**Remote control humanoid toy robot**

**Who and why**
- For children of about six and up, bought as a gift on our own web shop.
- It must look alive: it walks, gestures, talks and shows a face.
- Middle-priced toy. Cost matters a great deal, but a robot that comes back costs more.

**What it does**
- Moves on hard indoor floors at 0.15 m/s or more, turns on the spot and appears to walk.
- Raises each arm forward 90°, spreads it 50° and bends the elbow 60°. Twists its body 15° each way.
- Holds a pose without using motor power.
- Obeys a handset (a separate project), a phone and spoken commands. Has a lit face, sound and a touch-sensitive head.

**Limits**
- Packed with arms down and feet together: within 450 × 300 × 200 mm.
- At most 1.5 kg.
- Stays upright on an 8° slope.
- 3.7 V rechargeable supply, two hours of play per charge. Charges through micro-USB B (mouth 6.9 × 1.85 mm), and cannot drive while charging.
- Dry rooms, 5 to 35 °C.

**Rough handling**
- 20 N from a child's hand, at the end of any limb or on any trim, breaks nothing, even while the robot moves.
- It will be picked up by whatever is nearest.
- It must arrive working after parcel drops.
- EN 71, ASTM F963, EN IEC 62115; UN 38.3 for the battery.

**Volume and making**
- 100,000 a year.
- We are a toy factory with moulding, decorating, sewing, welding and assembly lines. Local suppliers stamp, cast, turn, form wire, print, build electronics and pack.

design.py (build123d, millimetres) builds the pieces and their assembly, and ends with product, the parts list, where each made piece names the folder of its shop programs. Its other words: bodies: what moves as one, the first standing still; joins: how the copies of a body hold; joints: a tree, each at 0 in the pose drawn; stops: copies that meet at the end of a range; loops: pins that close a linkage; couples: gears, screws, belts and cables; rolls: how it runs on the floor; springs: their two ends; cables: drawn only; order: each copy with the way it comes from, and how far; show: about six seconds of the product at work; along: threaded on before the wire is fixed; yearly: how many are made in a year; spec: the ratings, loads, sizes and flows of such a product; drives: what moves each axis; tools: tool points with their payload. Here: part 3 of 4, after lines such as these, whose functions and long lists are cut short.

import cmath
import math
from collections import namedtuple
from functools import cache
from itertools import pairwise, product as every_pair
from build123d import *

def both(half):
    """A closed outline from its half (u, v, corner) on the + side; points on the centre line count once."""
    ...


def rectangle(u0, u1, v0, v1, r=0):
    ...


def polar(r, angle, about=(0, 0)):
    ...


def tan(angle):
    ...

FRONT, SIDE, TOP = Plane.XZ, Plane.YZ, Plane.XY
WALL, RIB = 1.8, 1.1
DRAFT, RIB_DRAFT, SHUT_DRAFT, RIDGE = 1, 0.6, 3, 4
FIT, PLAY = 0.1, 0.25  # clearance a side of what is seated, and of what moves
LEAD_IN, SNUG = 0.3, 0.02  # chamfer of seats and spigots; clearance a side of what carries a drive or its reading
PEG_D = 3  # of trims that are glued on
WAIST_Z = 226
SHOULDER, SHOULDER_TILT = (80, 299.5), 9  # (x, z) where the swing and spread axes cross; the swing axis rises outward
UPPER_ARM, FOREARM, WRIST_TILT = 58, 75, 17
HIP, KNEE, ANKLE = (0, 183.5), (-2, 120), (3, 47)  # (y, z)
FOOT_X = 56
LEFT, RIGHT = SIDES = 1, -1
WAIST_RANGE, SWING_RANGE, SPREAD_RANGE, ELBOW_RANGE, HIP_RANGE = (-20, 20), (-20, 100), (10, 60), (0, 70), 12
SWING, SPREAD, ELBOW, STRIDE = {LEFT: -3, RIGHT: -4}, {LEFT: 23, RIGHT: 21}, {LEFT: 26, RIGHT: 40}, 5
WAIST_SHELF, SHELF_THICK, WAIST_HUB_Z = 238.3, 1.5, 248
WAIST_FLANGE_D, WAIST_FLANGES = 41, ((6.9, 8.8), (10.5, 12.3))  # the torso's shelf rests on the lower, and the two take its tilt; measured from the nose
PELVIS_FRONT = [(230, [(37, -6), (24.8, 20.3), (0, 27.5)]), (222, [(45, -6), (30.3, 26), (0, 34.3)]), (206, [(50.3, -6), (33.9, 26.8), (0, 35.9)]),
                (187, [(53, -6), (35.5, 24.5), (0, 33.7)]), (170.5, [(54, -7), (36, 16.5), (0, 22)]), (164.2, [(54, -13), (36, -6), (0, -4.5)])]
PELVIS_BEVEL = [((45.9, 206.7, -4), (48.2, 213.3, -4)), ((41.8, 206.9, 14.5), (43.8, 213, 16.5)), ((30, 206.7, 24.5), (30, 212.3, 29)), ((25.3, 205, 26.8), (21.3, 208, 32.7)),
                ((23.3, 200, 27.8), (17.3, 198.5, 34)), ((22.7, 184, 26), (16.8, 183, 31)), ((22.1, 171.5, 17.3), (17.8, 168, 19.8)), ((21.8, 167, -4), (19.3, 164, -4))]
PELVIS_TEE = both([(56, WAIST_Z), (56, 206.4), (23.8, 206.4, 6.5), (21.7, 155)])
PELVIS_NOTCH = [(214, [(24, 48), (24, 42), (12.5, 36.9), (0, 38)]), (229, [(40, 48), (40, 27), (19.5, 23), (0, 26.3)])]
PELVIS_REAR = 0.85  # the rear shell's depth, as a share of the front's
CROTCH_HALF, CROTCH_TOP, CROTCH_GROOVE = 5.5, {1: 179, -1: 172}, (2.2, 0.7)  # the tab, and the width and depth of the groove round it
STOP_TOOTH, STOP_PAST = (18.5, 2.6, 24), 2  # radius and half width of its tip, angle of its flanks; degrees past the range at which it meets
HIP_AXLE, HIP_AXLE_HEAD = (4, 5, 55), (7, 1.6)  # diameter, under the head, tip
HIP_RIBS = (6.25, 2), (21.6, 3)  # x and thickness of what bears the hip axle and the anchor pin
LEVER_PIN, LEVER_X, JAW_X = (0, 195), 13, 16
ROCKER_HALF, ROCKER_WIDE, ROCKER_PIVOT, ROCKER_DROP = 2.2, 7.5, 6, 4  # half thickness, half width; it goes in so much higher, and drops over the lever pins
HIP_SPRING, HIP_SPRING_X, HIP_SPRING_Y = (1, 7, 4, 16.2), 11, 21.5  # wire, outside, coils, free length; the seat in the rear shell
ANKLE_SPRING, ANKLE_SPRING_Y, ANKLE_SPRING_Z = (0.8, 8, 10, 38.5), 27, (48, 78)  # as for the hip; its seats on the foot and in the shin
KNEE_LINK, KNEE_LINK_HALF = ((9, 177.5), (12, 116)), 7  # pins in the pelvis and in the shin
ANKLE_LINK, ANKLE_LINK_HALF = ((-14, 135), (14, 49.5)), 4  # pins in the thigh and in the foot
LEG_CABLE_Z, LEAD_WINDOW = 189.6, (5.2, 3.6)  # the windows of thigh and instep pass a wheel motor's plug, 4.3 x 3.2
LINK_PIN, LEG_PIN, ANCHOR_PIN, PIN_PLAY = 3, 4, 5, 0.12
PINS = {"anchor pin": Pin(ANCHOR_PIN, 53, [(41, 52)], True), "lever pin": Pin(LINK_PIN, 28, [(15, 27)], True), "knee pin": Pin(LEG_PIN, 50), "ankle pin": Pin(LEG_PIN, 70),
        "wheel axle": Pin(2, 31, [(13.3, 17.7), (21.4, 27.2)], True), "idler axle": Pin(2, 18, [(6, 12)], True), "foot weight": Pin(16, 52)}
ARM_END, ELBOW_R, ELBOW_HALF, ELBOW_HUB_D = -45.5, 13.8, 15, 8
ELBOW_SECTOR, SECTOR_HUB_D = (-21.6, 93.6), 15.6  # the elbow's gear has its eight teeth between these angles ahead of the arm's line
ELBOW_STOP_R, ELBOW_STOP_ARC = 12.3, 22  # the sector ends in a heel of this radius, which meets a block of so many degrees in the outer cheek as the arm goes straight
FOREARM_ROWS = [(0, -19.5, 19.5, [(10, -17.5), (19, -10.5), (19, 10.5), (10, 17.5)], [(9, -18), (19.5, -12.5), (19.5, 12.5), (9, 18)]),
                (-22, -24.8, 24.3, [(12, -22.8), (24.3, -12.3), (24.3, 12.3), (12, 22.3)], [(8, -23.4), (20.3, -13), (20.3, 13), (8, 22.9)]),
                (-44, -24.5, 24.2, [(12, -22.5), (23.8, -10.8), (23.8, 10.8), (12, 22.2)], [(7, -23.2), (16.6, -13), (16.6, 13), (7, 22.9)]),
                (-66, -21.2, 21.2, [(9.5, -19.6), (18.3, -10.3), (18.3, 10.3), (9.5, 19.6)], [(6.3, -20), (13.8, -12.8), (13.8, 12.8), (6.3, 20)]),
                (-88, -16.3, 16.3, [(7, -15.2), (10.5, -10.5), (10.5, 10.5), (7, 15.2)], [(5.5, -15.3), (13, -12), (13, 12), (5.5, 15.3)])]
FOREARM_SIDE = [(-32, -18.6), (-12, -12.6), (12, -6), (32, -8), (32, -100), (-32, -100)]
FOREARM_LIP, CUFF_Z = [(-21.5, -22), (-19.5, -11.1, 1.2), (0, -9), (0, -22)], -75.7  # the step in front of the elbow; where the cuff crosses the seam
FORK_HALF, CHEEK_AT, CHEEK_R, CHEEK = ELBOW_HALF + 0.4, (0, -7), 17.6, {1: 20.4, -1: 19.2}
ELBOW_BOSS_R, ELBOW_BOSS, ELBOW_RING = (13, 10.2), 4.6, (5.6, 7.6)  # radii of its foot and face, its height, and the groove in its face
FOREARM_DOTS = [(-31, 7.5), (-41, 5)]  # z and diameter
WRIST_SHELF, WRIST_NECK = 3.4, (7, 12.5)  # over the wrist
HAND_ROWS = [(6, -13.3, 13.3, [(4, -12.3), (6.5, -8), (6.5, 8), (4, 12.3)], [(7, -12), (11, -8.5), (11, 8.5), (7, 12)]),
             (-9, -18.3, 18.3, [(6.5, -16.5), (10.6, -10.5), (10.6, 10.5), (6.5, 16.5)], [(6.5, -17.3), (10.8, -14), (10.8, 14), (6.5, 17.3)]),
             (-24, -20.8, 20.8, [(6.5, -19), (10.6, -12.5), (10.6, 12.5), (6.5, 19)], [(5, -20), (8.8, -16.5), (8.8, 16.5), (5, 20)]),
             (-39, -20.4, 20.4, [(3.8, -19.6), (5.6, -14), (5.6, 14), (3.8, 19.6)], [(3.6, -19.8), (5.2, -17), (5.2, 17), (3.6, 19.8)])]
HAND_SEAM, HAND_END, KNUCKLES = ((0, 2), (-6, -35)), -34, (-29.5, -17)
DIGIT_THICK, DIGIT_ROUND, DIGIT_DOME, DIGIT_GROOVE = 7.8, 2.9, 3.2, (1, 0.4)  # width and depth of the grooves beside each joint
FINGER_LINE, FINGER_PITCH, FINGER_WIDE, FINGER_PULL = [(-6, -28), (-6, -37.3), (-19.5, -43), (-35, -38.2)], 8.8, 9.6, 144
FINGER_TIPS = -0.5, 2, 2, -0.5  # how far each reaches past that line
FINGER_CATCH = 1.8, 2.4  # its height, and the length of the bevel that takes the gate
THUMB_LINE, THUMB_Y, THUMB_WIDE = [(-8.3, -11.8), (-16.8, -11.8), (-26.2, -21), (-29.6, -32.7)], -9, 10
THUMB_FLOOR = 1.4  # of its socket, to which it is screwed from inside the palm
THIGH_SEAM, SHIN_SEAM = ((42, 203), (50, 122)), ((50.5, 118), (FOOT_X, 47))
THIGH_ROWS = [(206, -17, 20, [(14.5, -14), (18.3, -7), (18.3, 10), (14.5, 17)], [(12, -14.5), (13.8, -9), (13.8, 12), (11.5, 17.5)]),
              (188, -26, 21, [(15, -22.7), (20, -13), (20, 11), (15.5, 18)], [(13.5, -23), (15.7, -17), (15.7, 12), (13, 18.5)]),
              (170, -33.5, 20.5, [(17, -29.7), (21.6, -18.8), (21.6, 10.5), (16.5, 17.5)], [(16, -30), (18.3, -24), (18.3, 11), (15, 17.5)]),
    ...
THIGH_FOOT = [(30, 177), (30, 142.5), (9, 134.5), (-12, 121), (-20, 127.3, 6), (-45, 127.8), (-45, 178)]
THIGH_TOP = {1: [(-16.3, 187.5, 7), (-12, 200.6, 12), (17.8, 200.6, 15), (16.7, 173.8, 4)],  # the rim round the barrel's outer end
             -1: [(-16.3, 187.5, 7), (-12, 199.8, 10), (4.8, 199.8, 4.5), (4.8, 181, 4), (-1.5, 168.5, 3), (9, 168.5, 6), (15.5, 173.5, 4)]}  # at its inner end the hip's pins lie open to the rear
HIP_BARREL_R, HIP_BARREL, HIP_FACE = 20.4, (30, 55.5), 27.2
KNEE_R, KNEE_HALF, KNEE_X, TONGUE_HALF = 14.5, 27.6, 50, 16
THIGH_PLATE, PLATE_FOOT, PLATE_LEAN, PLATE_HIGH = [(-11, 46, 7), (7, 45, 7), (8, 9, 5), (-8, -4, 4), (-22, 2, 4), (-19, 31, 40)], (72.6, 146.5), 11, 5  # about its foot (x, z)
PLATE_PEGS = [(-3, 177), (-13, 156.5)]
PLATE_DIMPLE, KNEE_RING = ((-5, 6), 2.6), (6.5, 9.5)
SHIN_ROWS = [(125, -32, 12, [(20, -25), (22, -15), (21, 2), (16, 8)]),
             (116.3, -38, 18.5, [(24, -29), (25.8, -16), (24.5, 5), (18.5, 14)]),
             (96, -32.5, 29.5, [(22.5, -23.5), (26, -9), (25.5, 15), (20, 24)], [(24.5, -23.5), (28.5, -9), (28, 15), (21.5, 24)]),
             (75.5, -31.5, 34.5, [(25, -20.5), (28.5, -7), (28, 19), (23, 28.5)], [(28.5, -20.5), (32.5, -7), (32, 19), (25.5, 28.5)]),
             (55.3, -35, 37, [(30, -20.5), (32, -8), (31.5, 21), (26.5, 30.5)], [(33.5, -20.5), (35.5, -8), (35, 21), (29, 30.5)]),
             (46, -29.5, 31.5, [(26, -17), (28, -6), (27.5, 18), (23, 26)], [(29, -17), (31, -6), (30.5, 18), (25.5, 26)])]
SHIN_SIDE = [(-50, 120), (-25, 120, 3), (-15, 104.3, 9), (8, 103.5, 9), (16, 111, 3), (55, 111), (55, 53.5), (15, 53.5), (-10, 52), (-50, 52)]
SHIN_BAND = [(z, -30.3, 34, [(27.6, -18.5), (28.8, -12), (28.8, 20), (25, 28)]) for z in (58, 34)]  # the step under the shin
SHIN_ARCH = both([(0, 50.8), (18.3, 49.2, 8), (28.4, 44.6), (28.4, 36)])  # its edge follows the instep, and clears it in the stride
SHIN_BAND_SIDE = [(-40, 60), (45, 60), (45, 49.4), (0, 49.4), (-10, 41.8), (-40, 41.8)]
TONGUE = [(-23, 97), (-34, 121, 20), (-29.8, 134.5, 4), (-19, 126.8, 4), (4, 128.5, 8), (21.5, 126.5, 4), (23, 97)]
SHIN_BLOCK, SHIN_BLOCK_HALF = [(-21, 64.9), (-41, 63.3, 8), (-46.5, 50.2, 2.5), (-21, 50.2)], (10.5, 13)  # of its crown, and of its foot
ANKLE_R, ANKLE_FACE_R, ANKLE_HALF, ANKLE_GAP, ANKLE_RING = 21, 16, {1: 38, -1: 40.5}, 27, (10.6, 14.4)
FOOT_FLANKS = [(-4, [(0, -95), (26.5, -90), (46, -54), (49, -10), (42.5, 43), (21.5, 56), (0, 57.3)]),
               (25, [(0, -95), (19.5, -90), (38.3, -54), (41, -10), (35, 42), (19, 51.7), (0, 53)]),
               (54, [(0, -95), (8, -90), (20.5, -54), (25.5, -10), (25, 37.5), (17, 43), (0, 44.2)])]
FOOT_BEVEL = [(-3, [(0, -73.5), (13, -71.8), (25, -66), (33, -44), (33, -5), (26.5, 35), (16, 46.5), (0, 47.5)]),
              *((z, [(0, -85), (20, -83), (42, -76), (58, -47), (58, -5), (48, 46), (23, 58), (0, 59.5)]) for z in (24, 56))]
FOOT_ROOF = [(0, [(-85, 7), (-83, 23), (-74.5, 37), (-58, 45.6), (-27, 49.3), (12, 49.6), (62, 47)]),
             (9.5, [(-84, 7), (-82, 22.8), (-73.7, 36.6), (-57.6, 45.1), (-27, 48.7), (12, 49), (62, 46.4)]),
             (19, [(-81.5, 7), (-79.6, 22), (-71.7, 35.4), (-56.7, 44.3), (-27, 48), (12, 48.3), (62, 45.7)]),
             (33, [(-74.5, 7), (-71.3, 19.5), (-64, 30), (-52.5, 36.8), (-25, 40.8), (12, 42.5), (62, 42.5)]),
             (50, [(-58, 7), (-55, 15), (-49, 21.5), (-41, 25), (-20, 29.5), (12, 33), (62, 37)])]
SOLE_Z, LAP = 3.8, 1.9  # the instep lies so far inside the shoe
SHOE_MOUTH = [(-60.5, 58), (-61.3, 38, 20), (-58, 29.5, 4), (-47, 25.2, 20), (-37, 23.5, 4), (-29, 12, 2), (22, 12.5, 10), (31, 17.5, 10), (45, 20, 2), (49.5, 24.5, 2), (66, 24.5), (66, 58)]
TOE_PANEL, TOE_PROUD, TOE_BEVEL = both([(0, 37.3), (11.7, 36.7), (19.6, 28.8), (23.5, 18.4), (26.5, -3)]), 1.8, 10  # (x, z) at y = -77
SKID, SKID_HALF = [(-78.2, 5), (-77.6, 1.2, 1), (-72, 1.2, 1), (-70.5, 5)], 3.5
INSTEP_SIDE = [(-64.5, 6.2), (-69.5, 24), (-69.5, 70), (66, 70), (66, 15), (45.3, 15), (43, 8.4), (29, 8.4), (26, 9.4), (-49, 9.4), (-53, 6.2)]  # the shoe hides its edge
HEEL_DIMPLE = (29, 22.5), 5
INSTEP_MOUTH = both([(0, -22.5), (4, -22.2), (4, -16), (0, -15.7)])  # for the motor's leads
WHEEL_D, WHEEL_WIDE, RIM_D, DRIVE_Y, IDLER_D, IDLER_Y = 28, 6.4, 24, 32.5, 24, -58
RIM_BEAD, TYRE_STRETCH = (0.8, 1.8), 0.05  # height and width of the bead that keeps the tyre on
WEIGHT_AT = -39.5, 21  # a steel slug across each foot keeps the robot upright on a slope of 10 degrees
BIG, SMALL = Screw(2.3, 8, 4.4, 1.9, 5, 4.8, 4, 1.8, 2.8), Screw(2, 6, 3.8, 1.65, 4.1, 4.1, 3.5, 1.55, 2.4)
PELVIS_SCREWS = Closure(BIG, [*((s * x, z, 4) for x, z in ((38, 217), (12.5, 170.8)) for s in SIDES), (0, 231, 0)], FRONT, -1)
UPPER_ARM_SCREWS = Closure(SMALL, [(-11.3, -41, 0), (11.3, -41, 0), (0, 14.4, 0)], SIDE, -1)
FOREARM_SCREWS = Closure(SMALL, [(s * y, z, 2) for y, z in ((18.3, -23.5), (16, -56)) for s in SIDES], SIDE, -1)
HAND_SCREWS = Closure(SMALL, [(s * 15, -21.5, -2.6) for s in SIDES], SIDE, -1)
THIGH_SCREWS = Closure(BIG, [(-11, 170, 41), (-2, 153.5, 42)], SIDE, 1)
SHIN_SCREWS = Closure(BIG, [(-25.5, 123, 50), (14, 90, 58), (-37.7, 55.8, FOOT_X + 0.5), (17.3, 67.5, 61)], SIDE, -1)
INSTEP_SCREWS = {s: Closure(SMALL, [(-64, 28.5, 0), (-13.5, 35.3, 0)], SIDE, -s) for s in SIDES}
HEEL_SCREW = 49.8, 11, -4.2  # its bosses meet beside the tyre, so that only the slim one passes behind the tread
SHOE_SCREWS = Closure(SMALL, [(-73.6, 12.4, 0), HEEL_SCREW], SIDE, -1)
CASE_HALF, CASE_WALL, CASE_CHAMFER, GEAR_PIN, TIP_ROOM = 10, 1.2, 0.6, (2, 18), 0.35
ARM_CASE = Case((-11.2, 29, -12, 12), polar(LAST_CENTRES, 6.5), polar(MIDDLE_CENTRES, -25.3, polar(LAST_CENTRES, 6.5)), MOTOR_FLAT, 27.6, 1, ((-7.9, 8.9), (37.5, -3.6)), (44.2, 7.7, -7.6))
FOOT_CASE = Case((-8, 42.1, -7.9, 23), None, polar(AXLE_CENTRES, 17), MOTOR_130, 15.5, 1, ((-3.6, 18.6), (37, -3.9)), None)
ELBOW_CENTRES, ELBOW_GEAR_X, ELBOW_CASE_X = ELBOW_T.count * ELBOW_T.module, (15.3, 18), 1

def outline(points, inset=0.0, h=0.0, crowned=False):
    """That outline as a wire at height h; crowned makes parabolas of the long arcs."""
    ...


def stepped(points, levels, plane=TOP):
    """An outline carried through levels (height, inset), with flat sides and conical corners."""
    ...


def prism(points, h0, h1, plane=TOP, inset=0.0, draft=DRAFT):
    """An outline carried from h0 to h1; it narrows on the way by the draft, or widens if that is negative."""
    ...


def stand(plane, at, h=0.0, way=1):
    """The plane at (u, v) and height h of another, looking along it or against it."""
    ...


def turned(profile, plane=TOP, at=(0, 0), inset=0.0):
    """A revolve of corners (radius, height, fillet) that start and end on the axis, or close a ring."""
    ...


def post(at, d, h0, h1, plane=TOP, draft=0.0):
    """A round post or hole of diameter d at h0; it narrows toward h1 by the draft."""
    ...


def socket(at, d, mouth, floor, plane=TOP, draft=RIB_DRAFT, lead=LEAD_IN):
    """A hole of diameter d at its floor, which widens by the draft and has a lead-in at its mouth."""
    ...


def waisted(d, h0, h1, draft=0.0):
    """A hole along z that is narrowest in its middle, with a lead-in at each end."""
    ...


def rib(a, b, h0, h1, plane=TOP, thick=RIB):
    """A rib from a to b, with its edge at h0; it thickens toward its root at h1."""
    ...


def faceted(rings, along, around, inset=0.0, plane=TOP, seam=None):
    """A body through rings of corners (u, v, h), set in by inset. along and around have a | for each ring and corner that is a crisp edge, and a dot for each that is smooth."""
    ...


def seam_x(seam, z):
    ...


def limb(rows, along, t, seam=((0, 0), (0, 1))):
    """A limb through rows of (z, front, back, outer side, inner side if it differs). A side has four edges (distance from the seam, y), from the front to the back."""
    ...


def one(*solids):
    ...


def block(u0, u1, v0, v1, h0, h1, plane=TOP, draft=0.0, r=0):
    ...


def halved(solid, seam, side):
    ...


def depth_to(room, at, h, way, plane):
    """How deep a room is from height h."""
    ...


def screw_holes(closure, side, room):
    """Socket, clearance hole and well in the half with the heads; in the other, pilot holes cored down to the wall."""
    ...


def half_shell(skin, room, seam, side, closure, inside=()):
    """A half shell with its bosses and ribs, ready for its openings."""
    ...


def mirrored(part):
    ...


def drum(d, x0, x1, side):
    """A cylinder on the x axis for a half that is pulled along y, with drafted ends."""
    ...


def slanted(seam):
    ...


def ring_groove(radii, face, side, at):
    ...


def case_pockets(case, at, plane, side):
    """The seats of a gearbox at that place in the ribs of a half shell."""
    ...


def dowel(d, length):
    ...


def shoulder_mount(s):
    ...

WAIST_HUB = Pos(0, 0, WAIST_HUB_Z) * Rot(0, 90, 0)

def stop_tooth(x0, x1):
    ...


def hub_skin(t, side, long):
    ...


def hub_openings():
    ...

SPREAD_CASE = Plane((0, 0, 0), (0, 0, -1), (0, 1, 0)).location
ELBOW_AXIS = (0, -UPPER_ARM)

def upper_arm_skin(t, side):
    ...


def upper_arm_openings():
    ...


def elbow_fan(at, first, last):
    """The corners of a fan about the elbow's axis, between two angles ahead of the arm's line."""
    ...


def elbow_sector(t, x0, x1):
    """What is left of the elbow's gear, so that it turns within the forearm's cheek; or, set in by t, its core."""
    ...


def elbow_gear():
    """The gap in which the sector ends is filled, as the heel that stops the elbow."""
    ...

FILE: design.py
@cache
def upper_arm_half(side):
    ribs = one(*(rib((-16, z), (16, z), side * 3, side * 20, SIDE) for z in (-21, -ARM_CASE.outline[1] - 0.7))).cut(*case_pockets(ARM_CASE, SPREAD_CASE, SIDE, side))
    with BuildPart() as shell:
        add(half_shell(upper_arm_skin(0, side), upper_arm_skin(WALL, side), SIDE, side, UPPER_ARM_SCREWS, ribs.solids()))
        if side > 0:
            add(elbow_gear() & elbow_sector(0, 14, ELBOW_GEAR_X[1] + 1))
            add(elbow_sector(WALL, 12, ELBOW_GEAR_X[1] - WALL), mode=Mode.SUBTRACT)
        add([*upper_arm_openings(), post(ELBOW_AXIS, ELBOW_HUB_D + 2 * PLAY, side * 12, side * 20, SIDE)], mode=Mode.SUBTRACT)
        if side < 0:
            add(arm_cable_ways(), mode=Mode.SUBTRACT)
    return shell.part

def arm_cable_ways(more=0.0):
    """Into the shoulder's barrel, and out of the elbow's"""
    return [block(-8, 8, -6.5, 6.5, -13, -20, SIDE, -DRAFT, 2), block(-7 - more, 7 + more, -UPPER_ARM - 16, more - UPPER_ARM - 9.5, more - 9.5, -20, SIDE, -DRAFT, 2)]


def make_left_upper_arm_outer():
    return upper_arm_half(1)


def make_right_upper_arm_outer():
    return mirrored(upper_arm_half(1))


def make_upper_arm_inner():
    return upper_arm_half(-1)


# ---------------------------------------------------------------- forearms
WRIST = Pos(0, 0, -FOREARM)
WRIST_FACE = Plane(Pos(0, 0, CUFF_Z) * Rot(0, WRIST_TILT, 0))
ELBOW_CASE = Plane((ELBOW_CASE_X, 0, -ELBOW_CENTRES), (0, 0, -1), (-1, 0, 0)).location


@cache
def forearm_skin(t, side):
    """The sleeve is dished round the cheek, which rises out of it with its boss."""
    face, (foot, top), start = CHEEK[side], ELBOW_BOSS_R, -2.5 - 1.2 * t
    dish = post(CHEEK_AT, 2 * foot + 3 + 1.2 * t, side * (face - 0.6 - t), side * 30, SIDE, -32)
    sleeve = (limb(FOREARM_ROWS, "|...|", t) & prism(FOREARM_SIDE, -side * 3, side * 40, SIDE, t)) - dish
    lip = prism(FOREARM_LIP, -side * 2, side * (face - 1.8 - t), SIDE, t) & limb(FOREARM_ROWS, "|...|", t + 0.8)
    profile = (0, start), (CHEEK_R + 0.4, start), (CHEEK_R, face, 2.2), (foot, face, 3.5), (top, face + ELBOW_BOSS, 3), (0, face + ELBOW_BOSS)
    cheek = turned([(r, side * x, *corner) for r, x, *corner in profile], SIDE, CHEEK_AT, t)
    if t:  # the cheek is hollow where the core can reach it
        cheek &= one(*(post((0, z), 2 * ELBOW_R + more, -side * 2, side * 30, SIDE, DRAFT) for z, more in ((0, 1.4), (-ELBOW_CENTRES, 0.6))), prism(FOREARM_SIDE, -side * 3, side * 40, SIDE, t))
    return one(halved(sleeve, WRIST_FACE, 1) if t < WALL else sleeve, lip, cheek)


def wrist_neck(side, more=0.0):
    x, y = WRIST_NECK
    return block(-y - more, y + more, -4, WRIST_SHELF + 1, -side * 3, side * (x + more), SIDE, RIB_DRAFT)


def forearm_openings(side):
    """For the upper arm's barrel, between the cheeks, and for the hand's neck."""
    reach = side * FORK_HALF, -side * 4, SIDE, -SHUT_DRAFT
    fork = one(post((0, 0), 2 * ELBOW_R + 1, *reach), post(CHEEK_AT, 2 * CHEEK_R + 0.8, *reach) & prism([(-30, -12.9), (0, -9.2), (12, -6.3), (30, -8.1), (30, 20), (-30, 20)], *reach[:3], 0, -DRAFT))
    return [fork, WRIST * wrist_neck(side, FIT)]


def elbow_stop():
    """The block in the outer cheek that the sector's heel meets, so that a forced elbow keeps its pinion on the teeth"""
    face, span = ELBOW_SECTOR[1] - ELBOW_RANGE[0] + STOP_PAST, (ELBOW_HALF, 30)
    return prism(elbow_fan((0, 0), face, face + ELBOW_STOP_ARC), *span, SIDE, draft=-DRAFT) - post((0, 0), SECTOR_HUB_D + 2 * (PLAY + FIT), *span, SIDE, DRAFT)


@cache
def forearm_half(side):
    top, skin = side * (CHEEK[side] + ELBOW_BOSS), forearm_skin(0, side)
    first, last = (ELBOW_CASE.position.Z - x for x in ARM_CASE.outline[:2])
    lines = [((-26, z), (26, z)) for z in (-44, last - 0.7)] + [((-26, -32), (26, -32)), ((8.5, first + 0.7), (13, first + 0.7))] * (side < 0)
    ribs = one(*(rib(a, b, side * 3, side * 30, SIDE) for a, b in lines)).cut(*case_pockets(ARM_CASE, ELBOW_CASE, SIDE, side)).solids()
    ribs += [WRIST * rib((-25, WRIST_SHELF), (25, WRIST_SHELF), -side * 2, side * 25, SIDE)]
    if side > 0:
        pinion = (0, -ELBOW_CENTRES)
        ribs += [post(pinion, 11, ELBOW_GEAR_X[1] + PLAY, 30, SIDE, -DRAFT) - post(pinion, 8.6, 17, 31, SIDE, DRAFT), elbow_stop()]
    with BuildPart() as shell:
        add(half_shell(skin, forearm_skin(WALL, side), SIDE, side, FOREARM_SCREWS, ribs))
        add(forearm_openings(side), mode=Mode.SUBTRACT)
        add(post((0, 0), ELBOW_HUB_D, side * (ELBOW_HALF - 2.5), top, SIDE, -RIB_DRAFT) & one(forearm_skin(WALL / 2, side), post((0, 0), 12, 0, side * FORK_HALF, SIDE)))
        add([post((0, 0), ELBOW_HUB_D - 3, 0, side * CHEEK[side], SIDE, RIB_DRAFT), ring_groove(ELBOW_RING, top, side, CHEEK_AT)], mode=Mode.SUBTRACT)
        if side > 0:
            add([post((0, z), d, depth_to(skin, (0, z), 0, 1, SIDE) - 0.6, 32, SIDE) for z, d in FOREARM_DOTS], mode=Mode.SUBTRACT)
    return shell.part


def make_left_forearm_outer():
    return forearm_half(1)


def make_left_forearm_inner():
    return forearm_half(-1)


def make_right_forearm_outer():
    return mirrored(forearm_half(1))


def make_right_forearm_inner():
    return mirrored(forearm_half(-1))


# ---------------------------------------------------------------- hands
THUMB_AT = THUMB_Y, THUMB_LINE[0][1]


@cache
def hand_skin(t, side):
    x, y = WRIST_NECK
    low, high = WRIST_SHELF - 0.8, WRIST_SHELF + 0.75
    body = limb(HAND_ROWS, "|..|", t, HAND_SEAM) & prism(rectangle(-30, 30, HAND_END, low), -side * 12, side * 20, SIDE, t, RIB_DRAFT)
    if t:
        return one(body, block(t - y, y - t, -4, 9, -side * 3, side * (x - t), SIDE, RIB_DRAFT))
    return one(body, prism(both([(y, -1), (y, high), (y + 2, high), (y + 2, high + 1.4)]), -side * 3, side * x, SIDE, 0, RIB_DRAFT))


def digit_section(wide, u=0.0, v=0.0):
    return rectangle(u - wide / 2, u + wide / 2, v - DIGIT_THICK / 2, v + DIGIT_THICK / 2, DIGIT_ROUND)


def finger_window(side):
    (x, z), half = FINGER_LINE[0], 1.5 * FINGER_PITCH + FINGER_WIDE / 2 + FIT
    return block(-half, half, HAND_END - 2, z + FIT, x + side * (DIGIT_THICK / 2 + FIT), x - side * 8, SIDE, -RIB_DRAFT)


def thumb_socket(t):
    x, z = THUMB_LINE[0]
    return prism(digit_section(THUMB_WIDE, THUMB_Y, z), x + t, -20, SIDE, -FIT - t, -RIB_DRAFT)


@cache
def hand_half(side):
    root = FINGER_LINE[0][1] + 0.95
    ribs = [rib((-22, root), (22, root), -side * 9, side * 20, SIDE)] + [thumb_socket(THUMB_FLOOR)] * (side < 0)
    with BuildPart() as shell:
        add(half_shell(hand_skin(0, side), hand_skin(WALL, side), slanted(HAND_SEAM), side, HAND_SCREWS, ribs))
        add([finger_window(side)] + [thumb_socket(0), post(THUMB_AT, SMALL.d + 0.3, THUMB_LINE[0][0] + THUMB_FLOOR, -10, SIDE)] * (side < 0), mode=Mode.SUBTRACT)
        if side > 0:
            ridge = limb(HAND_ROWS, "|..|", -0.9, HAND_SEAM) - limb(HAND_ROWS, "|..|", WALL / 2, HAND_SEAM)
            add([block(y - 1.4, y + 1.4, *KNUCKLES, 0, 16, SIDE, DRAFT, 1.2) & ridge for y in (-9.6, -3.2, 3.2, 9.6)])
    return shell.part


def make_left_hand_back():
    return hand_half(1)


def make_left_palm():
    return hand_half(-1)


def make_right_hand_back():
    return mirrored(hand_half(1))


def make_right_palm():
    return mirrored(hand_half(-1))


def digit(line, wide, longer=0.0):
    """Rounded segments along that line, with a groove on each side of a joint and a domed tip."""
    spots = [Vector(x, 0, z) for x, z in line]
    ways = [(b - a).normalized() for a, b in pairwise(spots)]
    (long, deep), stations = DIGIT_GROOVE, [(spots[0], ways[0], 0)]
    for joint, (u, v) in zip(spots[1:], pairwise(ways)):
        clear = DIGIT_THICK / 2 * tan(u.get_angle(v) / 2) + 0.3
        groove = lambda way, start: [(joint + way * (start + k * long / 2), way, deep * (k == 1)) for k in range(3)]
        stations += [*groove(u, -clear - long), (joint, (u + v).normalized(), 0), *groove(v, clear)]
    stations += [(spots[-1] + ways[-1] * (longer - DIGIT_DOME * (1 - k)), ways[-1], 0.35 + 2.6 * (1 - math.sqrt(1 - k * k))) for k in (0, 0.4, 0.7, 0.9, 0.99)]
    return Solid.make_loft([Plane(at, (0, 1, 0), way) * outline(digit_section(wide), inset) for at, way, inset in stations], ruled=True)


def make_fingers():
    """Four fingers in one soft piece, turned so that their backs look up; the hand's halves trap the catch at their root."""
    x, z = FINGER_LINE[0]
    (high, bevel), back, low = FINGER_CATCH, x + DIGIT_THICK / 2, HAND_END + WALL + 0.35
    catch = [(x, low), (back + high, low), (back + high, z - bevel), (back, z), (x, z)]
    with BuildPart() as fingers:
        with Locations(Rot(0, -FINGER_PULL, 0)):
            for k, longer in enumerate(FINGER_TIPS):
                add(Pos(0, (k - 1.5) * FINGER_PITCH, 0) * digit(FINGER_LINE, FINGER_WIDE, longer))
            add(prism(catch, -1.35 * FINGER_PITCH, 1.35 * FINGER_PITCH, FRONT, draft=0))
    return fingers.part


def thumb_pilot():
    x, z = THUMB_LINE[0]
    return post((0, z), SMALL.pilot, x + 1, x - SMALL.length, SIDE)


def make_thumb():
    with BuildPart() as thumb:
        add(digit(THUMB_LINE, THUMB_WIDE))
        add(thumb_pilot(), mode=Mode.SUBTRACT)
    return thumb.part


# ---------------------------------------------------------------- pelvis
ROCKER_SHELVES = [LEVER_PIN[1] + s * (ROCKER_HALF + 1.1) for s in SIDES]


def pelvis_depth(side):
    return 1 if side > 0 else -PELVIS_REAR


def pelvis_rings(rows, side):
    return [[(x, -h * pelvis_depth(side), z) for x, h in both(half)] for z, half in rows]


@cache
def pelvis_front_face(t, side):
    return faceted(pelvis_rings(PELVIS_FRONT, side), "||...|", "|...|", t)


def pelvis_bevel(t, side, s):
    """The wedge that takes the edge off the T, on that hand."""
    edges = [[Vector(s * x, z, h * pelvis_depth(side)) for x, z, h in pair] for pair in PELVIS_BEVEL]
    rings = []
    for (before, _), (a, b), (after, _) in zip(edges[:1] + edges, edges, edges[1:] + edges[-1:]):
        out = (b - a).cross(after - before).normalized() * (s * side)
        rings.append([p - out * t for p in (a - (b - a) * 0.35, b + (b - a) * 0.8, a + (b - a) * 0.1 + out * 7)])
    return faceted(rings, "|.|.|..|", "|||", 0, FRONT)


@cache
def pelvis_skin(t, side):
    body = (pelvis_front_face(t, side) & prism(PELVIS_TEE, -side * 1.2, side * 45, FRONT, t, RIB_DRAFT)).cut(*(pelvis_bevel(t, side, s) for s in SIDES))
    if side > 0:
        body -= faceted(pelvis_rings(PELVIS_NOTCH, side), "||", "|||.|||", -t)
    parts = [body, WAIST_HUB * hub_skin(t, side, WAIST_HUB_Z - WAIST_Z + 1.4)]
    if t:
        return one(*parts)
    (wide, deep), tab = CROTCH_GROOVE, rectangle(-CROTCH_HALF, CROTCH_HALF, 150, CROTCH_TOP[side], 2.5)
    groove = prism(tab, -side * 3, side * 40, FRONT, -wide, -RIB_DRAFT).cut(prism(tab, -side * 4, side * 41, FRONT, -0.2, RIB_DRAFT), pelvis_front_face(deep, side))
    return one(*parts, *(WAIST_HUB * drum(WAIST_FLANGE_D, *span, side) for span in WAIST_FLANGES)) - groove


def seated(at, play, way):
    """The middle of a bore with that play, whose pin stands at its true place when the leg's load presses it up (1) or down (-1)."""
    return at[0], at[1] - way * (play - SNUG) / 2


HIP_SPANS = (-12, 12, -1), (12, 26, 1), (-26, -12, 1)  # from, to, and the way that the hip axles press on the ribs there; the anchor pins press the other way


def link_slot(x0, x1, way):
    """The knee links' pins lie at the end of this slot in the rear shell."""
    (y, z), r = seated(KNEE_LINK[0], 2 * FIT, -way), ANCHOR_PIN / 2 + FIT
    mouth = [(-3, r + 0.9), (0, r + 0.9), (1.5, r + 0.1)]
    return prism([*((u, z - v) for u, v in mouth), (y + r, z - r, r - FIT), (y + r, z + r, r - FIT), *((u, z + v) for u, v in reversed(mouth))], x0, x1, SIDE, draft=0)


def pelvis_openings(side):
    reach, z = (LEVER_PIN[1] - HIP[1]) * math.sin(math.radians(HIP_RANGE)) + LINK_PIN / 2, LEVER_PIN[1]
    levers = [prism(both([(0, z + 1.9), (reach, z + 1.7, 1.4), (reach, z - 1.9, 1.4), (0, z - 2.1)]), s * 20, s * 26, SIDE, draft=0) for s in SIDES]
    cables = [post((0, LEG_CABLE_Z - 0.2), LEAD_WINDOW[1], s * 20, s * 26, SIDE) for s in SIDES]
    bearings = [post(seated(HIP, 2 * FIT, way), HIP_AXLE[0] + 2 * FIT, x0, x1, SIDE) for x0, x1, way in HIP_SPANS]
    pivot = post((0, 0), ROCKER_PIVOT + 2 * FIT, ROCKER_SHELVES[1] - 2, ROCKER_SHELVES[0] + ROCKER_DROP + 2)
    return [*levers, *cables, *bearings, pivot, *(WAIST_HUB * way for way in hub_openings())] + [link_slot(*span) for span in HIP_SPANS] * (side < 0)


def spring_cup(at):
    outside, mouth = HIP_SPRING[1], 3 - HIP_SPRING_Y
    return post(at, outside + 4, mouth, -40, FRONT, -RIB_DRAFT).cut(socket(at, outside + 0.6, mouth, -HIP_SPRING_Y, FRONT, lead=0.7), post(at, outside - 2.4, -10, -41, FRONT, RIB_DRAFT))


def pelvis_half(side):
    """Legs and rocker are laid in the front shell without load; the rear shell squeezes the springs as it closes."""
    y, z = KNEE_LINK[0]
    ribs = [rib((s * x, 158), (s * x, LEG_CABLE_Z - 2.3), -side * 2, side * 40, FRONT, thick) for s in SIDES for x, thick in HIP_RIBS]
    for s, h in zip(SIDES, (ROCKER_SHELVES[0] + ROCKER_DROP * (side > 0), ROCKER_SHELVES[1])):
        ribs += [rib((-4.4, h), (4.4, h), -side * 2, side * 40, FRONT, 1.5), rib((0, h), (0, h + s * 6.5), side * (ROCKER_PIVOT / 2 + 1.2), side * 40, FRONT)]
    if side < 0:
        ribs += [spring_cup((s * HIP_SPRING_X, LEVER_PIN[1])) for s in SIDES]
    with BuildPart() as shell:
        add(half_shell(pelvis_skin(0, side), pelvis_skin(WALL, side), FRONT, side, PELVIS_SCREWS, ribs))
        add(pelvis_openings(side), mode=Mode.SUBTRACT)
        add(WAIST_HUB * Rot(90 - 90 * side, 0, 0) * stop_tooth(8, 11.3))
        if side > 0:  # fingers that keep the pins at the end of the slot
            r = ANCHOR_PIN / 2
            add([block(s * (x - thick / 2 + FIT), s * (x + thick / 2 - FIT), z - r + FIT, z + r - FIT, 1, r + FIT - y, FRONT, RIB_DRAFT) for s in SIDES for x, thick in HIP_RIBS])
    return shell.part


def make_pelvis_front():
    return pelvis_half(1)


def make_pelvis_rear():
    return pelvis_half(-1)


def make_hip_rocker():
    """Its forks take the thighs' lever pins, so that one leg goes ahead as the other goes back"""
    gap, end = LINK_PIN / 2 + FIT, JAW_X + 2.5
    prong = [(end, ROCKER_WIDE, 1.5), (end, gap + 0.7), (JAW_X, gap, 1.5), (LEVER_X - 1, gap + 0.9, 1)]
    with BuildPart() as rocker:
        add(prism(both([*prong, *((p[0], -p[1], *p[2:]) for p in reversed(prong))]), -ROCKER_HALF, ROCKER_HALF, draft=0))
        peg = (0, -ROCKER_WIDE), (ROCKER_HALF - FIT, -ROCKER_WIDE), (ROCKER_HALF - FIT, -ROCKER_WIDE - 3), (ROCKER_HALF - 0.7, -ROCKER_WIDE - 4), (0, -ROCKER_WIDE - 4)
        add([post((0, 0), ROCKER_PIVOT, -ROCKER_HALF - 2.6, ROCKER_HALF + ROCKER_DROP + 2.2), *(turned(peg, FRONT, (s * HIP_SPRING_X, 0)) for s in SIDES)])
        add([block(s * 4.5, s * 10, 2 - ROCKER_WIDE, ROCKER_WIDE - 2, side, side * 3, draft=-DRAFT, r=1) for s in SIDES for side in SIDES], mode=Mode.SUBTRACT)
        Cylinder(1.5, 20, mode=Mode.SUBTRACT)
    return rocker.part


def make_hip_axle():
    (d, start, end), (head, high) = HIP_AXLE, HIP_AXLE_HEAD
    with BuildPart() as axle:
        add(turned([(0, -high), (head / 2, -high, 0.4), (head / 2, 0), (d / 2, 0), (d / 2, end - start - 0.5), (d / 2 - 0.4, end - start), (0, end - start)]))
    return axle.part


def steel_pin(name):
    return dowel(*PINS[name][:2])


def make_anchor_pin():
    return steel_pin("anchor pin")


def make_lever_pin():
    return steel_pin("lever pin")


def make_knee_pin():
    return steel_pin("knee pin")


def make_ankle_pin():
    return steel_pin("ankle pin")


def make_wheel_axle():
    return steel_pin("wheel axle")


def make_idler_axle():
    return steel_pin("idler axle")


def link(ends, half, eyes, wide, ahead):
    """A strut of H section, against buckling, with an eye (pin, fit) at each end, on which the pins pull; its shank lies so far ahead of each eye."""
    top, foot = (Vector(y - shift, z) for (y, z), shift in zip(ends, ahead))
    clear = (foot - top).normalized() * 6
    with BuildPart() as strut:
        for side in SIDES:
            add([*(post(at, d + 4, 0, side * half, SIDE, RIB_DRAFT) for at, (d, _) in zip(ends, eyes)), rib(tuple(top), tuple(foot), side * (half - 0.2), 0, SIDE, wide)])
            add(rib(tuple(top + clear), tuple(foot - clear), side * 0.8, side * half, SIDE, wide - 2.8), mode=Mode.SUBTRACT)
        add([stand(SIDE, seated(at, max(fit, SNUG), way)).location * waisted(d + fit, -half, half, RIB_DRAFT) for at, (d, fit), way in zip(ends, eyes, SIDES)], mode=Mode.SUBTRACT)
    return strut.part


def make_knee_link():
    return link(KNEE_LINK, KNEE_LINK_HALF, [(ANCHOR_PIN, -0.08), (LINK_PIN, FIT)], 4.6, (1, 0.8))


def make_ankle_link():
    return link(ANKLE_LINK, ANKLE_LINK_HALF, [(LINK_PIN, FIT)] * 2, 6.2, (1.4, 0))


# ---------------------------------------------------------------- thighs and shins
def pin_boss(at, d, mouth, side):
    return post(at, d + 3.2, mouth, mouth + side * 45, SIDE, -RIB_DRAFT)


def pin_seat(at, d, mouth, end, way, room):
    """The blind seat of a pin's end, which presses that way, and the boss's core beyond it."""
    side = math.copysign(1, end - mouth)
    deep = min(depth_to(room, at, mouth, side, SIDE) - 0.2, 8 * d)
    return [socket(seated(at, PIN_PLAY, way), d + PIN_PLAY, mouth, end + side * FIT, SIDE)] + [post(at, d - 0.7, end - side, mouth + side * deep, SIDE, RIB_DRAFT)] * (deep > abs(end - mouth) + 1)


PLATE_PLANE = Plane(Pos(PLATE_FOOT[0], 0, PLATE_FOOT[1]) * Rot(0, -PLATE_LEAN, 0) * SIDE.location)


@cache
def thigh_skin(t, side):
    body = limb(THIGH_ROWS, "|.||.||", t, THIGH_SEAM) & prism(THIGH_TOP[side] + THIGH_FOOT, 46 - side * 9, 46 + side * 34, SIDE, t)
    x0, x1 = HIP_BARREL
    hip = turned([(0, x0), (HIP_BARREL_R - 0.6, x0, 2.2), (HIP_BARREL_R, seam_x(THIGH_SEAM, HIP[1] + 8)), (HIP_BARREL_R - 0.6, x1, 2.2), (0, x1)], SIDE, HIP, t)
    start = KNEE_X + side * (TONGUE_HALF - 1.2 * t)
    knee = turned([(0, start), (KNEE_R + 0.3, start), (KNEE_R, KNEE_X + side * KNEE_HALF, 2.5), (0, KNEE_X + side * KNEE_HALF)], SIDE, KNEE, t)
    pad = [stepped(THIGH_PLATE, [(-7, t - 1.9), (-t, t + 0.1)], PLATE_PLANE)] * (side > 0)
    return one(body, hip, knee, *pad)


def thigh_opening(side):
    """For the shin's tongue."""
    return block(-34, 24, 95, 140.5, KNEE_X - side * 8, KNEE_X + side * (TONGUE_HALF + 0.4), SIDE, SHUT_DRAFT)


def knee_link_way():
    """Where the link leaves the hip's barrel"""
    return block(0, 13.7, 162, 176, HIP_BARREL[0] + WALL + 0.5, KNEE_X, SIDE, -DRAFT, 2)


def lead_window(plane, h0, h1):
    wide, high = LEAD_WINDOW
    return block(-wide / 2, wide / 2, -high / 2, high / 2, h0, h1, plane, r=0.6)


def link_pin_way():
    """What the knee link's pin sweeps in the thigh's inner wall."""
    r, angle = cmath.polar(complex(*KNEE_LINK[0]) - complex(*HIP))
    reach = r * math.sin(math.radians(HIP_RANGE)) + ANCHOR_PIN / 2 + 0.5
    return Pos(0, *HIP) * Rot(math.degrees(angle), 0, 0) * block(r - ANCHOR_PIN / 2 - 0.7, r + ANCHOR_PIN / 2 + 0.4, -reach, reach, 33, 22, SIDE, DRAFT, 2.7)


@cache
def thigh_half(side):
    room, meet, lever = thigh_skin(WALL, side), HIP_AXLE[2] - 8, LEVER_X + PINS["lever pin"].long
    pins = [(KNEE, LEG_PIN, KNEE_X + side * (TONGUE_HALF + 0.3), KNEE_X + side * 25, 1), (ANKLE_LINK[0], LINK_PIN, FOOT_X + side * (ANKLE_LINK_HALF + PLAY), FOOT_X + side * 10, -1)]
    inside = [pin_boss(*pin[:3], side) for pin in pins] + [pin_boss(HIP, HIP_AXLE[0], meet if side > 0 else 34, side)]
    inside += [rib(ANKLE_LINK[0], polar(12, 108, ANKLE_LINK[0]), FOOT_X + side * 9, FOOT_X + side * 45, SIDE)]
    if side < 0:
        inside += [pin_boss(LEVER_PIN, LINK_PIN, lever, side), rib((-22, LEVER_PIN[1]), (22, LEVER_PIN[1]), lever - 2, 20, SIDE)]
    with BuildPart() as shell:
        add(half_shell(thigh_skin(0, side), room.fuse(thigh_opening(side), *[knee_link_way()] * (side < 0)), slanted(THIGH_SEAM), side, THIGH_SCREWS, inside))
        if side < 0:
            add(halved(post(ANKLE_LINK[0], LINK_PIN + 3.2, pins[1][2], 40, SIDE, -RIB_DRAFT), slanted(THIGH_SEAM), 1))
            add(post(HIP, HIP_AXLE[0] + 4, HIP_FACE + 0.7, 23.5, SIDE, DRAFT))
            add([post(HIP, HIP_AXLE[0] + 0.16, 23, 35, SIDE, -RIB_DRAFT), socket(LEVER_PIN, LINK_PIN - 0.04, HIP_FACE - 0.6, 34.5, SIDE, 0, 0.9), post(LEVER_PIN, LINK_PIN, 34, lever + 1, SIDE, -RIB_DRAFT),
                 lead_window(stand(SIDE, (0, LEG_CABLE_Z)), 22, 30), link_pin_way()], mode=Mode.SUBTRACT)
        else:
            add([socket(HIP, HIP_AXLE[0] - 0.05, meet, HIP_AXLE[2], SIDE, 0), post(HIP, HIP_AXLE[0] - 1, meet, 61, SIDE, RIB_DRAFT), *(post(at, PEG_D, 60, 75, SIDE) for at in PLATE_PEGS)], mode=Mode.SUBTRACT)
        add([hole for pin in pins for hole in pin_seat(*pin, room)], mode=Mode.SUBTRACT)
        add(ring_groove(KNEE_RING, KNEE_X + side * KNEE_HALF, side, KNEE), mode=Mode.SUBTRACT)
    return shell.part


def make_left_thigh_outer():
    return thigh_half(1)


def make_left_thigh_inner():
    return thigh_half(-1)


def make_right_thigh_outer():
    return mirrored(thigh_half(1))


def make_right_thigh_inner():
    return mirrored(thigh_half(-1))


def plate_skin(t):
    return stepped(THIGH_PLATE, [(-t, t * 0.7), (PLATE_HIGH - 1.2 - t / 2, 0.8 + t), (PLATE_HIGH - t, 2.8 + t / 2)], PLATE_PLANE)


def make_left_thigh_plate():
    with BuildPart() as plate:
        add(plate_skin(0) - plate_skin(1.5))
        add(post(*PLATE_DIMPLE, PLATE_HIGH + 0.1, PLATE_HIGH - 0.5, PLATE_PLANE, 30), mode=Mode.SUBTRACT)
        for y, z in PLATE_PEGS:
            x = PLATE_FOOT[0] - (z - PLATE_FOOT[1]) * tan(PLATE_LEAN)
            add(post((y, z), PEG_D - 0.06, x + PLATE_HIGH - 1, x - 2.4, SIDE))
    return plate.part


def make_right_thigh_plate():
    return mirrored(make_left_thigh_plate())


def shin_band(t, side):
    return limb(SHIN_BAND, "||", t, ((FOOT_X, 0), (FOOT_X, 1))) & prism(SHIN_BAND_SIDE, FOOT_X - side * 5, FOOT_X + side * 35, SIDE, 0, SHUT_DRAFT)


def shin_arch():
    return Pos(FOOT_X, 0, 0) * prism(SHIN_ARCH, 0, 40, FRONT, draft=0)

@cache
def shin_skin(t, side):
    body = limb(SHIN_ROWS, "||..||", t, SHIN_SEAM) & prism(SHIN_SIDE, 53 - side * 7, 53 + side * 45, SIDE, t)
    band = shin_band(t, side) if t else shin_band(t, side) - shin_arch()
    tongue = stepped(TONGUE, [(KNEE_X - side * 4, t), (KNEE_X + side * (TONGUE_HALF - 1.5 - t / 2), t + 1.1), (KNEE_X + side * (TONGUE_HALF - t), t / 2 + 2.3)], SIDE)
    crown, foot = SHIN_BLOCK_HALF
    nose = stepped(SHIN_BLOCK, [(FOOT_X - side * 4, t), (FOOT_X + side * (crown - t / 3), t + 0.3), (FOOT_X + side * (foot - t), t * 0.6 + 2.2)], SIDE)
    start = FOOT_X + side * (ANKLE_GAP - 5 - 2 * t)
    disc = turned([(0, start), (ANKLE_R + 0.2, start), (ANKLE_R, FOOT_X + side * (ANKLE_HALF[side] - 7.5), 4), (ANKLE_FACE_R, FOOT_X + side * ANKLE_HALF[side], 2), (0, FOOT_X + side * ANKLE_HALF[side])], SIDE, ANKLE, t)
    return one(body, band, tongue, nose, disc)


def shin_openings(side):
    """For the links at the top, and for the instep between the ankle discs."""
    top = block(-20.5, 15.8, 119, 135, KNEE_X - side * 6, KNEE_X + side * 9 + 1.6, SIDE, SHUT_DRAFT)
    return [top, post(ANKLE, 2 * ANKLE_R + 0.8, FOOT_X + side * ANKLE_GAP, FOOT_X - side * 6, SIDE, -SHUT_DRAFT) & block(-30, 35, 15, 57, FOOT_X - side * 8, FOOT_X + side * 40, SIDE, DRAFT)]


def ankle_spring_cup(side):
    """A shelf, and ribs ahead of and beside the spring; the shin's wall is behind it."""
    reach, z, root = ANKLE_SPRING[1] / 2 + 0.4, ANKLE_SPRING_Z[1] + SHELF_THICK / 2 + FIT, FOOT_X + side * 45
    front = ANKLE_SPRING_Y - reach - 1.6  # with room for its lean in the stride
    return [rib((front - 1.8, z), (45, z), FOOT_X - side * 5, root, SIDE, SHELF_THICK), rib((front, z), (front, z - 4), FOOT_X - side * 5, root, SIDE, 1.4),
            rib((ANKLE_SPRING_Y, z), (ANKLE_SPRING_Y, z - 4), FOOT_X + side * reach, root, SIDE)]


@cache
def shin_half(side):
    room, face = shin_skin(WALL, side), FOOT_X + side * ANKLE_HALF[side]
    pins = [(KNEE_LINK[1], LINK_PIN, KNEE_X + side * (KNEE_LINK_HALF + PLAY), KNEE_X + side * 10, 1), (ANKLE, LEG_PIN, FOOT_X + side * (ANKLE_GAP - 0.2), FOOT_X + side * 35, 1)]
    inside = [pin_boss(*pin[:3], side) for pin in pins] + [pin_boss(KNEE, LEG_PIN, KNEE_X + side * 11, side)] + [post(SHIN_SCREWS.spots[2], 8.6, FOOT_X + 2, 30, SIDE, -RIB_DRAFT)] * (side < 0)
    bore = stand(SIDE, seated(KNEE, 2 * FIT, -1), KNEE_X, side).location * waisted(LEG_PIN + 2 * FIT, 11, TONGUE_HALF)
    with BuildPart() as shell:
        add(half_shell(shin_skin(0, side), room.fuse(*shin_openings(side)), slanted(SHIN_SEAM), side, SHIN_SCREWS, inside + ankle_spring_cup(side)))
        add([bore, *(hole for pin in pins for hole in pin_seat(*pin, room))], mode=Mode.SUBTRACT)
        add(ring_groove(ANKLE_RING, face, side, ANKLE), mode=Mode.SUBTRACT)
    return shell.part


def make_left_shin_outer():
    return shin_half(1)


def make_left_shin_inner():
    return shin_half(-1)


def make_right_shin_outer():
    return mirrored(shin_half(1))


def make_right_shin_inner():
    return mirrored(shin_half(-1))


# ---------------------------------------------------------------- feet: the instep's halves carry wheels and ankle, and the shoe's halves close round them
AXLE_Z = WHEEL_D / 2
DRIVE_AT, IDLER_AT = (DRIVE_Y, AXLE_Z), (IDLER_Y, IDLER_D / 2)
WHEEL_CASE = Plane((WHEEL_WIDE / 2 + 0.3 + CASE_HALF, *DRIVE_AT), (0, -1, 0), (-1, 0, 0)).location
CENTRE = (0, 0), (0, 1)


@cache
def foot_toe(t):
    """What roof and bevel share."""
    roof = [[(y, z, x) for y, z in (*line, (line[-1][0], -8), (line[0][0], -8))] for x, line in both(FOOT_ROOF[::-1])]
    return faceted(roof, "|.|.|.|.|", "|..|..|||", t, SIDE) & faceted([[(x, y, z) for x, y in both(half)] for z, half in FOOT_BEVEL], "|||", "|.|..|||||..|.", t, TOP, CENTRE)


@cache
def foot_skin(t):
    return foot_toe(t) & faceted([[(x, y, z) for x, y in both(half)] for z, half in FOOT_FLANKS], "|.|", "||..|||||..|", t, TOP, CENTRE)


@cache
def shoe_skin(t):
    """Of the half on +x."""
    panel = foot_toe(t - TOE_PROUD) & prism(TOE_PANEL, 66, 90, FRONT, t - 11 * tan(TOE_BEVEL), TOE_BEVEL)
    return one(foot_skin(t), panel) & prism(rectangle(-100, 70, SOLE_Z, 70), -2 - t, 55, SIDE, t, RIB_DRAFT)


def wheel_slots():
    return [block(y - d / 2 + 0.6, y + d / 2 - 0.6, 0, 7, -3, WHEEL_WIDE / 2 + 0.6, SIDE, SHUT_DRAFT) for y, d in ((DRIVE_Y, WHEEL_D), (IDLER_Y, IDLER_D))]


def shoe_openings():
    return [prism(SHOE_MOUTH, -3, 55, SIDE, 0, RIB_DRAFT), *wheel_slots()]


@cache
def shoe_half(side):
    """Of the left foot. The outer half's heel boss stands out over the seam, into a relief in the inner half's wall."""
    skin, room, *openings = (body if side > 0 else body.mirror(Plane.YZ) for body in (shoe_skin(0), shoe_skin(WALL), *shoe_openings()))
    room = room.fuse(*openings)
    with BuildPart() as shell:
        add(half_shell(skin, room, SIDE, side, SHOE_SCREWS))
        if side > 0:
            add(post(HEEL_SCREW, SMALL.boss, HEEL_SCREW[2], 0, SIDE, -RIB_DRAFT))
            add(screw_holes(SHOE_SCREWS, side, room), mode=Mode.SUBTRACT)
        else:
            add(post(HEEL_SCREW, SMALL.boss + 2 * FIT, HEEL_SCREW[2], 1, SIDE, -RIB_DRAFT), mode=Mode.SUBTRACT)
        add(prism(SKID, 0, side * SKID_HALF, SIDE, 0, SHUT_DRAFT))
    return shell.part


def make_left_shoe_outer():
    return shoe_half(1)


def make_left_shoe_inner():
    return shoe_half(-1)


def make_right_shoe_outer():
    return mirrored(shoe_half(1))


def make_right_shoe_inner():
    return mirrored(shoe_half(-1))


@cache
def instep_skin(t, side):
    """It has a hump over the ankle pin, and a dish for each of the shin's discs."""
    hump = post(ANKLE, LEG_PIN + 8.4 - 2 * t, -side * 2, side * ANKLE_GAP, SIDE, DRAFT)
    dish = post(ANKLE, 2 * ANKLE_R + 2 + 1.7 * t, side * (ANKLE_GAP - 0.4 - t), side * 50, SIDE, -8)
    return one(foot_skin(LAP + t), hump) - dish


def instep_edge(side):
    return prism(INSTEP_SIDE, -side * 2, side * 52, SIDE, 0, SHUT_DRAFT)


def instep_mouth():
    return prism(INSTEP_MOUTH, 50, 43, draft=0)


def link_well(side, more=0.0):
    """For the ankle link's eye."""
    y, z = ANKLE_LINK[1]
    return block(y - 5.3, y + 5.8, z - 9, z + 6, -side * 2, side * (ANKLE_LINK_HALF + PLAY + more), SIDE, SHUT_DRAFT)


def axle_bearings(side):
    """Each wheel has a bearing on both sides; on +x the drive wheel's is its gearbox."""
    return [IDLER_AT] + [DRIVE_AT] * (side < 0)


def bearing_cores(side, more=0.0):
    """The bearings are cored from outside, where the shoe hides them."""
    return [post(at, 3.6 + 2 * more, side * (9.6 - more), side * 55, SIDE, -RIB_DRAFT) for at in axle_bearings(side)]


def make_foot_weight():
    return steel_pin("foot weight")


def instep_ribs(side):
    """The wheels' bearings, the weight's cup and the gearbox's cradle"""
    (d, long, *_), mouth, root = PINS["foot weight"], side * (WHEEL_WIDE / 2 + 0.6), side * 50
    bearings = [part for y, z in axle_bearings(side) for part in (post((y, z), 6, mouth, root, SIDE, -RIB_DRAFT), rib((y, z), (y, 52), mouth + side * 0.5, root, SIDE))]
    cup = post(WEIGHT_AT, d + 3, side * (long / 2 - 7), root, SIDE, -RIB_DRAFT).cut(socket(WEIGHT_AT, d + FIT, side * (long / 2 - 7), side * (long / 2 + FIT), SIDE), post(WEIGHT_AT, d - 1.6, 0, root, SIDE, RIB_DRAFT))
    lines = [((y, 33 if side > 0 else 35), (y, 46.4)) for y in (-5.5, 22)] + [((-13.5, 14), (-5, 14)), ((36, 22), (56, 22))] * (side > 0)
    cradle = one(*(rib(a, b, mouth if side > 0 else -0.3, root, SIDE, RIB + FIT) for a, b in lines))
    return [*bearings, cup, *(cradle.cut(*case_pockets(FOOT_CASE, WHEEL_CASE, SIDE, 1)) if side > 0 else cradle).solids(), post(ANKLE, LEG_PIN + 5, side * (ANKLE_GAP - 7), side * ANKLE_GAP, SIDE, -DRAFT)]


def spring_peg():
    seat, radius, peg = ANKLE_SPRING_Z[0], ANKLE_SPRING[1] / 2, ANKLE_SPRING[1] / 2 - ANKLE_SPRING[0] - PLAY
    return turned([(0, seat - 1.6), (radius + 0.4, seat - 1.6), (radius + 0.4, seat - 0.03), (peg, seat), (peg - 0.3, seat + 10), (peg - 1, seat + 11), (0, seat + 11)], at=(0, ANKLE_SPRING_Y))


def link_seat(side):
    return socket(seated(ANKLE_LINK[1], PIN_PLAY, 1), LINK_PIN + PIN_PLAY, side * (ANKLE_LINK_HALF + PLAY), side * (10 + FIT), SIDE)


@cache
def instep_half(s, side):
    """Of that foot, on that side of its centre line; both feet have the gearbox on +x."""
    (y, z), (dimple, d), room = ANKLE_LINK[1], HEEL_DIMPLE, instep_skin(WALL, side)
    with BuildPart() as shell:
        add(half_shell(instep_skin(0, side) & instep_edge(side), room, SIDE, side, INSTEP_SCREWS[s], instep_ribs(side)))
        add([halved(spring_peg(), SIDE, side), prism([(y - 4.4, z - 3.7), (y - 3.1, z + 3.4, 2.8), (y + 3.1, z + 3.4, 2.8), (y + 4.8, z - 3.7)], side * 3, side * 12, SIDE)])
        add([instep_mouth(), link_well(side), link_seat(side), *bearing_cores(side), post(dimple, d, depth_to(instep_skin(0, side), dimple, 0, side, SIDE) * side - side * 0.4, side * 50, SIDE)], mode=Mode.SUBTRACT)
        add([socket(at, GEAR_PIN[0] + FIT, side * (WHEEL_WIDE / 2 + 0.6), side * 10, SIDE) for at in axle_bearings(side)], mode=Mode.SUBTRACT)
        add(stand(SIDE, seated(ANKLE, 2 * FIT, -1), 0, side).location * waisted(LEG_PIN + 2 * FIT, ANKLE_GAP - 7, ANKLE_GAP - 0.4, RIB_DRAFT), mode=Mode.SUBTRACT)
        if side < 0:  # fingers that keep the gearbox in its cradle
            add([rib((y, 35.1), (y, 36.7), WHEEL_WIDE / 2 + 0.25, -0.5, SIDE) for y in (-5.5, 22)])
    return shell.part


def make_left_instep_outer():
    return instep_half(LEFT, 1)


def make_left_instep_inner():
    return instep_half(LEFT, -1)


def make_right_instep_outer():
    return instep_half(RIGHT, -1)


def make_right_instep_inner():
    return instep_half(RIGHT, 1)


def disc(tread):
    """A wheel with a thin web; tread is the half of its rim, as (radius, height) from the middle out."""
    half, inside = WHEEL_WIDE / 2, min(r for r, _ in tread) - 1.8
    side = [*tread, (inside + 0.2, half), (inside, 0.9), (2.6, 0.9), (2.4, half), (0, half)]
    with BuildPart() as wheel:
        add(turned([*((r, -h) for r, h in reversed(side[1:])), *side]))
        add(waisted(GEAR_PIN[0] - 0.06, -half, half), mode=Mode.SUBTRACT)
    return wheel.part


def make_wheel():
    r, (high, wide) = RIM_D / 2, RIM_BEAD
    return disc([(r + high, 0), (r + high - 0.05, wide / 2 - 0.2), (r, wide / 2), (r - 0.04, WHEEL_WIDE / 2)])


def make_idler():
    """Hard and crowned, so that it slides sideways as the robot turns."""
    r = IDLER_D / 2
    return disc([(r, 0), (r - 0.05, 1), (r - 0.3, 2.2), (r - 0.9, WHEEL_WIDE / 2)])


def make_tyre():
    """It is stretched over the rim, and slips round on it from 0.1 N m, before the wheel's gears are at their limit of 0.2."""
    half, bore, (high, wide) = WHEEL_WIDE / 2 - 0.2, (1 - TYRE_STRETCH) * RIM_D / 2, RIM_BEAD
    groove = [(bore, wide / 2 + 0.2), (bore + high, wide / 2 - 0.2), (bore + high, 0.2 - wide / 2), (bore, -wide / 2 - 0.2)]
    with BuildPart() as tyre:
        add(turned([(bore, -half), (WHEEL_D / 2, -half, 1), (WHEEL_D / 2, half, 1), (bore, half), *groove]))
    return tyre.part


# ---------------------------------------------------------------- where everything stands
Leg = namedtuple("Leg", "thigh shin foot knee_link ankle_link")
Arm = namedtuple("Arm", "mount shoulder upper fore hand")


def spot(frame, *point):
    return [round(v, 4) for v in (frame * Pos(*point)).position]


def way(frame, *direction):
    return [round(v, 6) for v in (frame * Pos(*direction)).position - frame.position]


def swung(pivot, to, turn):
    """What takes a pivot (y + z i) to a new place, and turns about it."""
    return Pos(0, to.real, to.imag) * Rot(math.degrees(cmath.phase(turn)), 0, 0) * Pos(0, -pivot.real, -pivot.imag)


def four_bar(pivot, lever_on, ends, link_on):
    """The frames of a lever that hangs on a pivot, and of the link that steers it."""
    pivot_now, anchor_now = (complex(*spot(frame, 0, *p)[1:]) for frame, p in ((lever_on, pivot), (link_on, ends[0])))
    pivot, anchor, pin = (complex(*p) for p in (pivot, *ends))
    arm, long, span = abs(pin - pivot), abs(pin - anchor), anchor_now - pivot_now
    bend = math.copysign(math.acos((arm ** 2 + abs(span) ** 2 - long ** 2) / (2 * arm * abs(span))), cmath.phase((pin - pivot) / (anchor - pivot)))
    pin_now = pivot_now + cmath.rect(arm, cmath.phase(span) + bend)
    return swung(pivot, pivot_now, (pin_now - pivot_now) / (pin - pivot)), swung(anchor, anchor_now, (pin_now - anchor_now) / (pin - anchor))


def leg(s, pelvis):
    thigh = pelvis * Pos(0, *HIP) * Rot(-s * STRIDE, 0, 0) * Pos(0, *HIP).inverse()
    shin, knee_link = four_bar(KNEE, thigh, KNEE_LINK, pelvis)
    foot, ankle_link = four_bar(ANKLE, shin, ANKLE_LINK, thigh)
    return Leg(thigh, shin, foot * Pos(s * FOOT_X, 0, 0), knee_link * Pos(s * KNEE_X, 0, 0), ankle_link * Pos(s * FOOT_X, 0, 0))


def arm(s):
    mount = BODY * shoulder_mount(s)
    shoulder = mount * Rot(-SWING[s], 0, 0)
    upper = shoulder * Rot(0, -s * (SPREAD[s] - SHOULDER_TILT), 0)
    fore = upper * Pos(0, *ELBOW_AXIS) * Rot(-ELBOW[s], 0, 0)
    return Arm(mount, shoulder, upper, fore, fore * WRIST)


def handed(s):
    """Turns a piece of the left side round, for the right."""
    return Rot(0, 0, 90 - 90 * s)


def along_x(frame, s, x, at):
    """A pin that starts at x and points outward."""
    return frame * Plane((s * x, *at), z_dir=(s, 0, 0)).location


def facing_front(at, h, way=1):
    """On the body, at (x, z) and h ahead of its middle."""
    return BODY * stand(FRONT, at, h, way).location


BODY = Pos(0, 0, max(z - spot(leg(s, Location()).foot, 0, y, z)[2] for s in SIDES for y, z in (DRIVE_AT, IDLER_AT)))
LEGS, ARMS = {s: leg(s, BODY) for s in SIDES}, {s: arm(s) for s in SIDES}
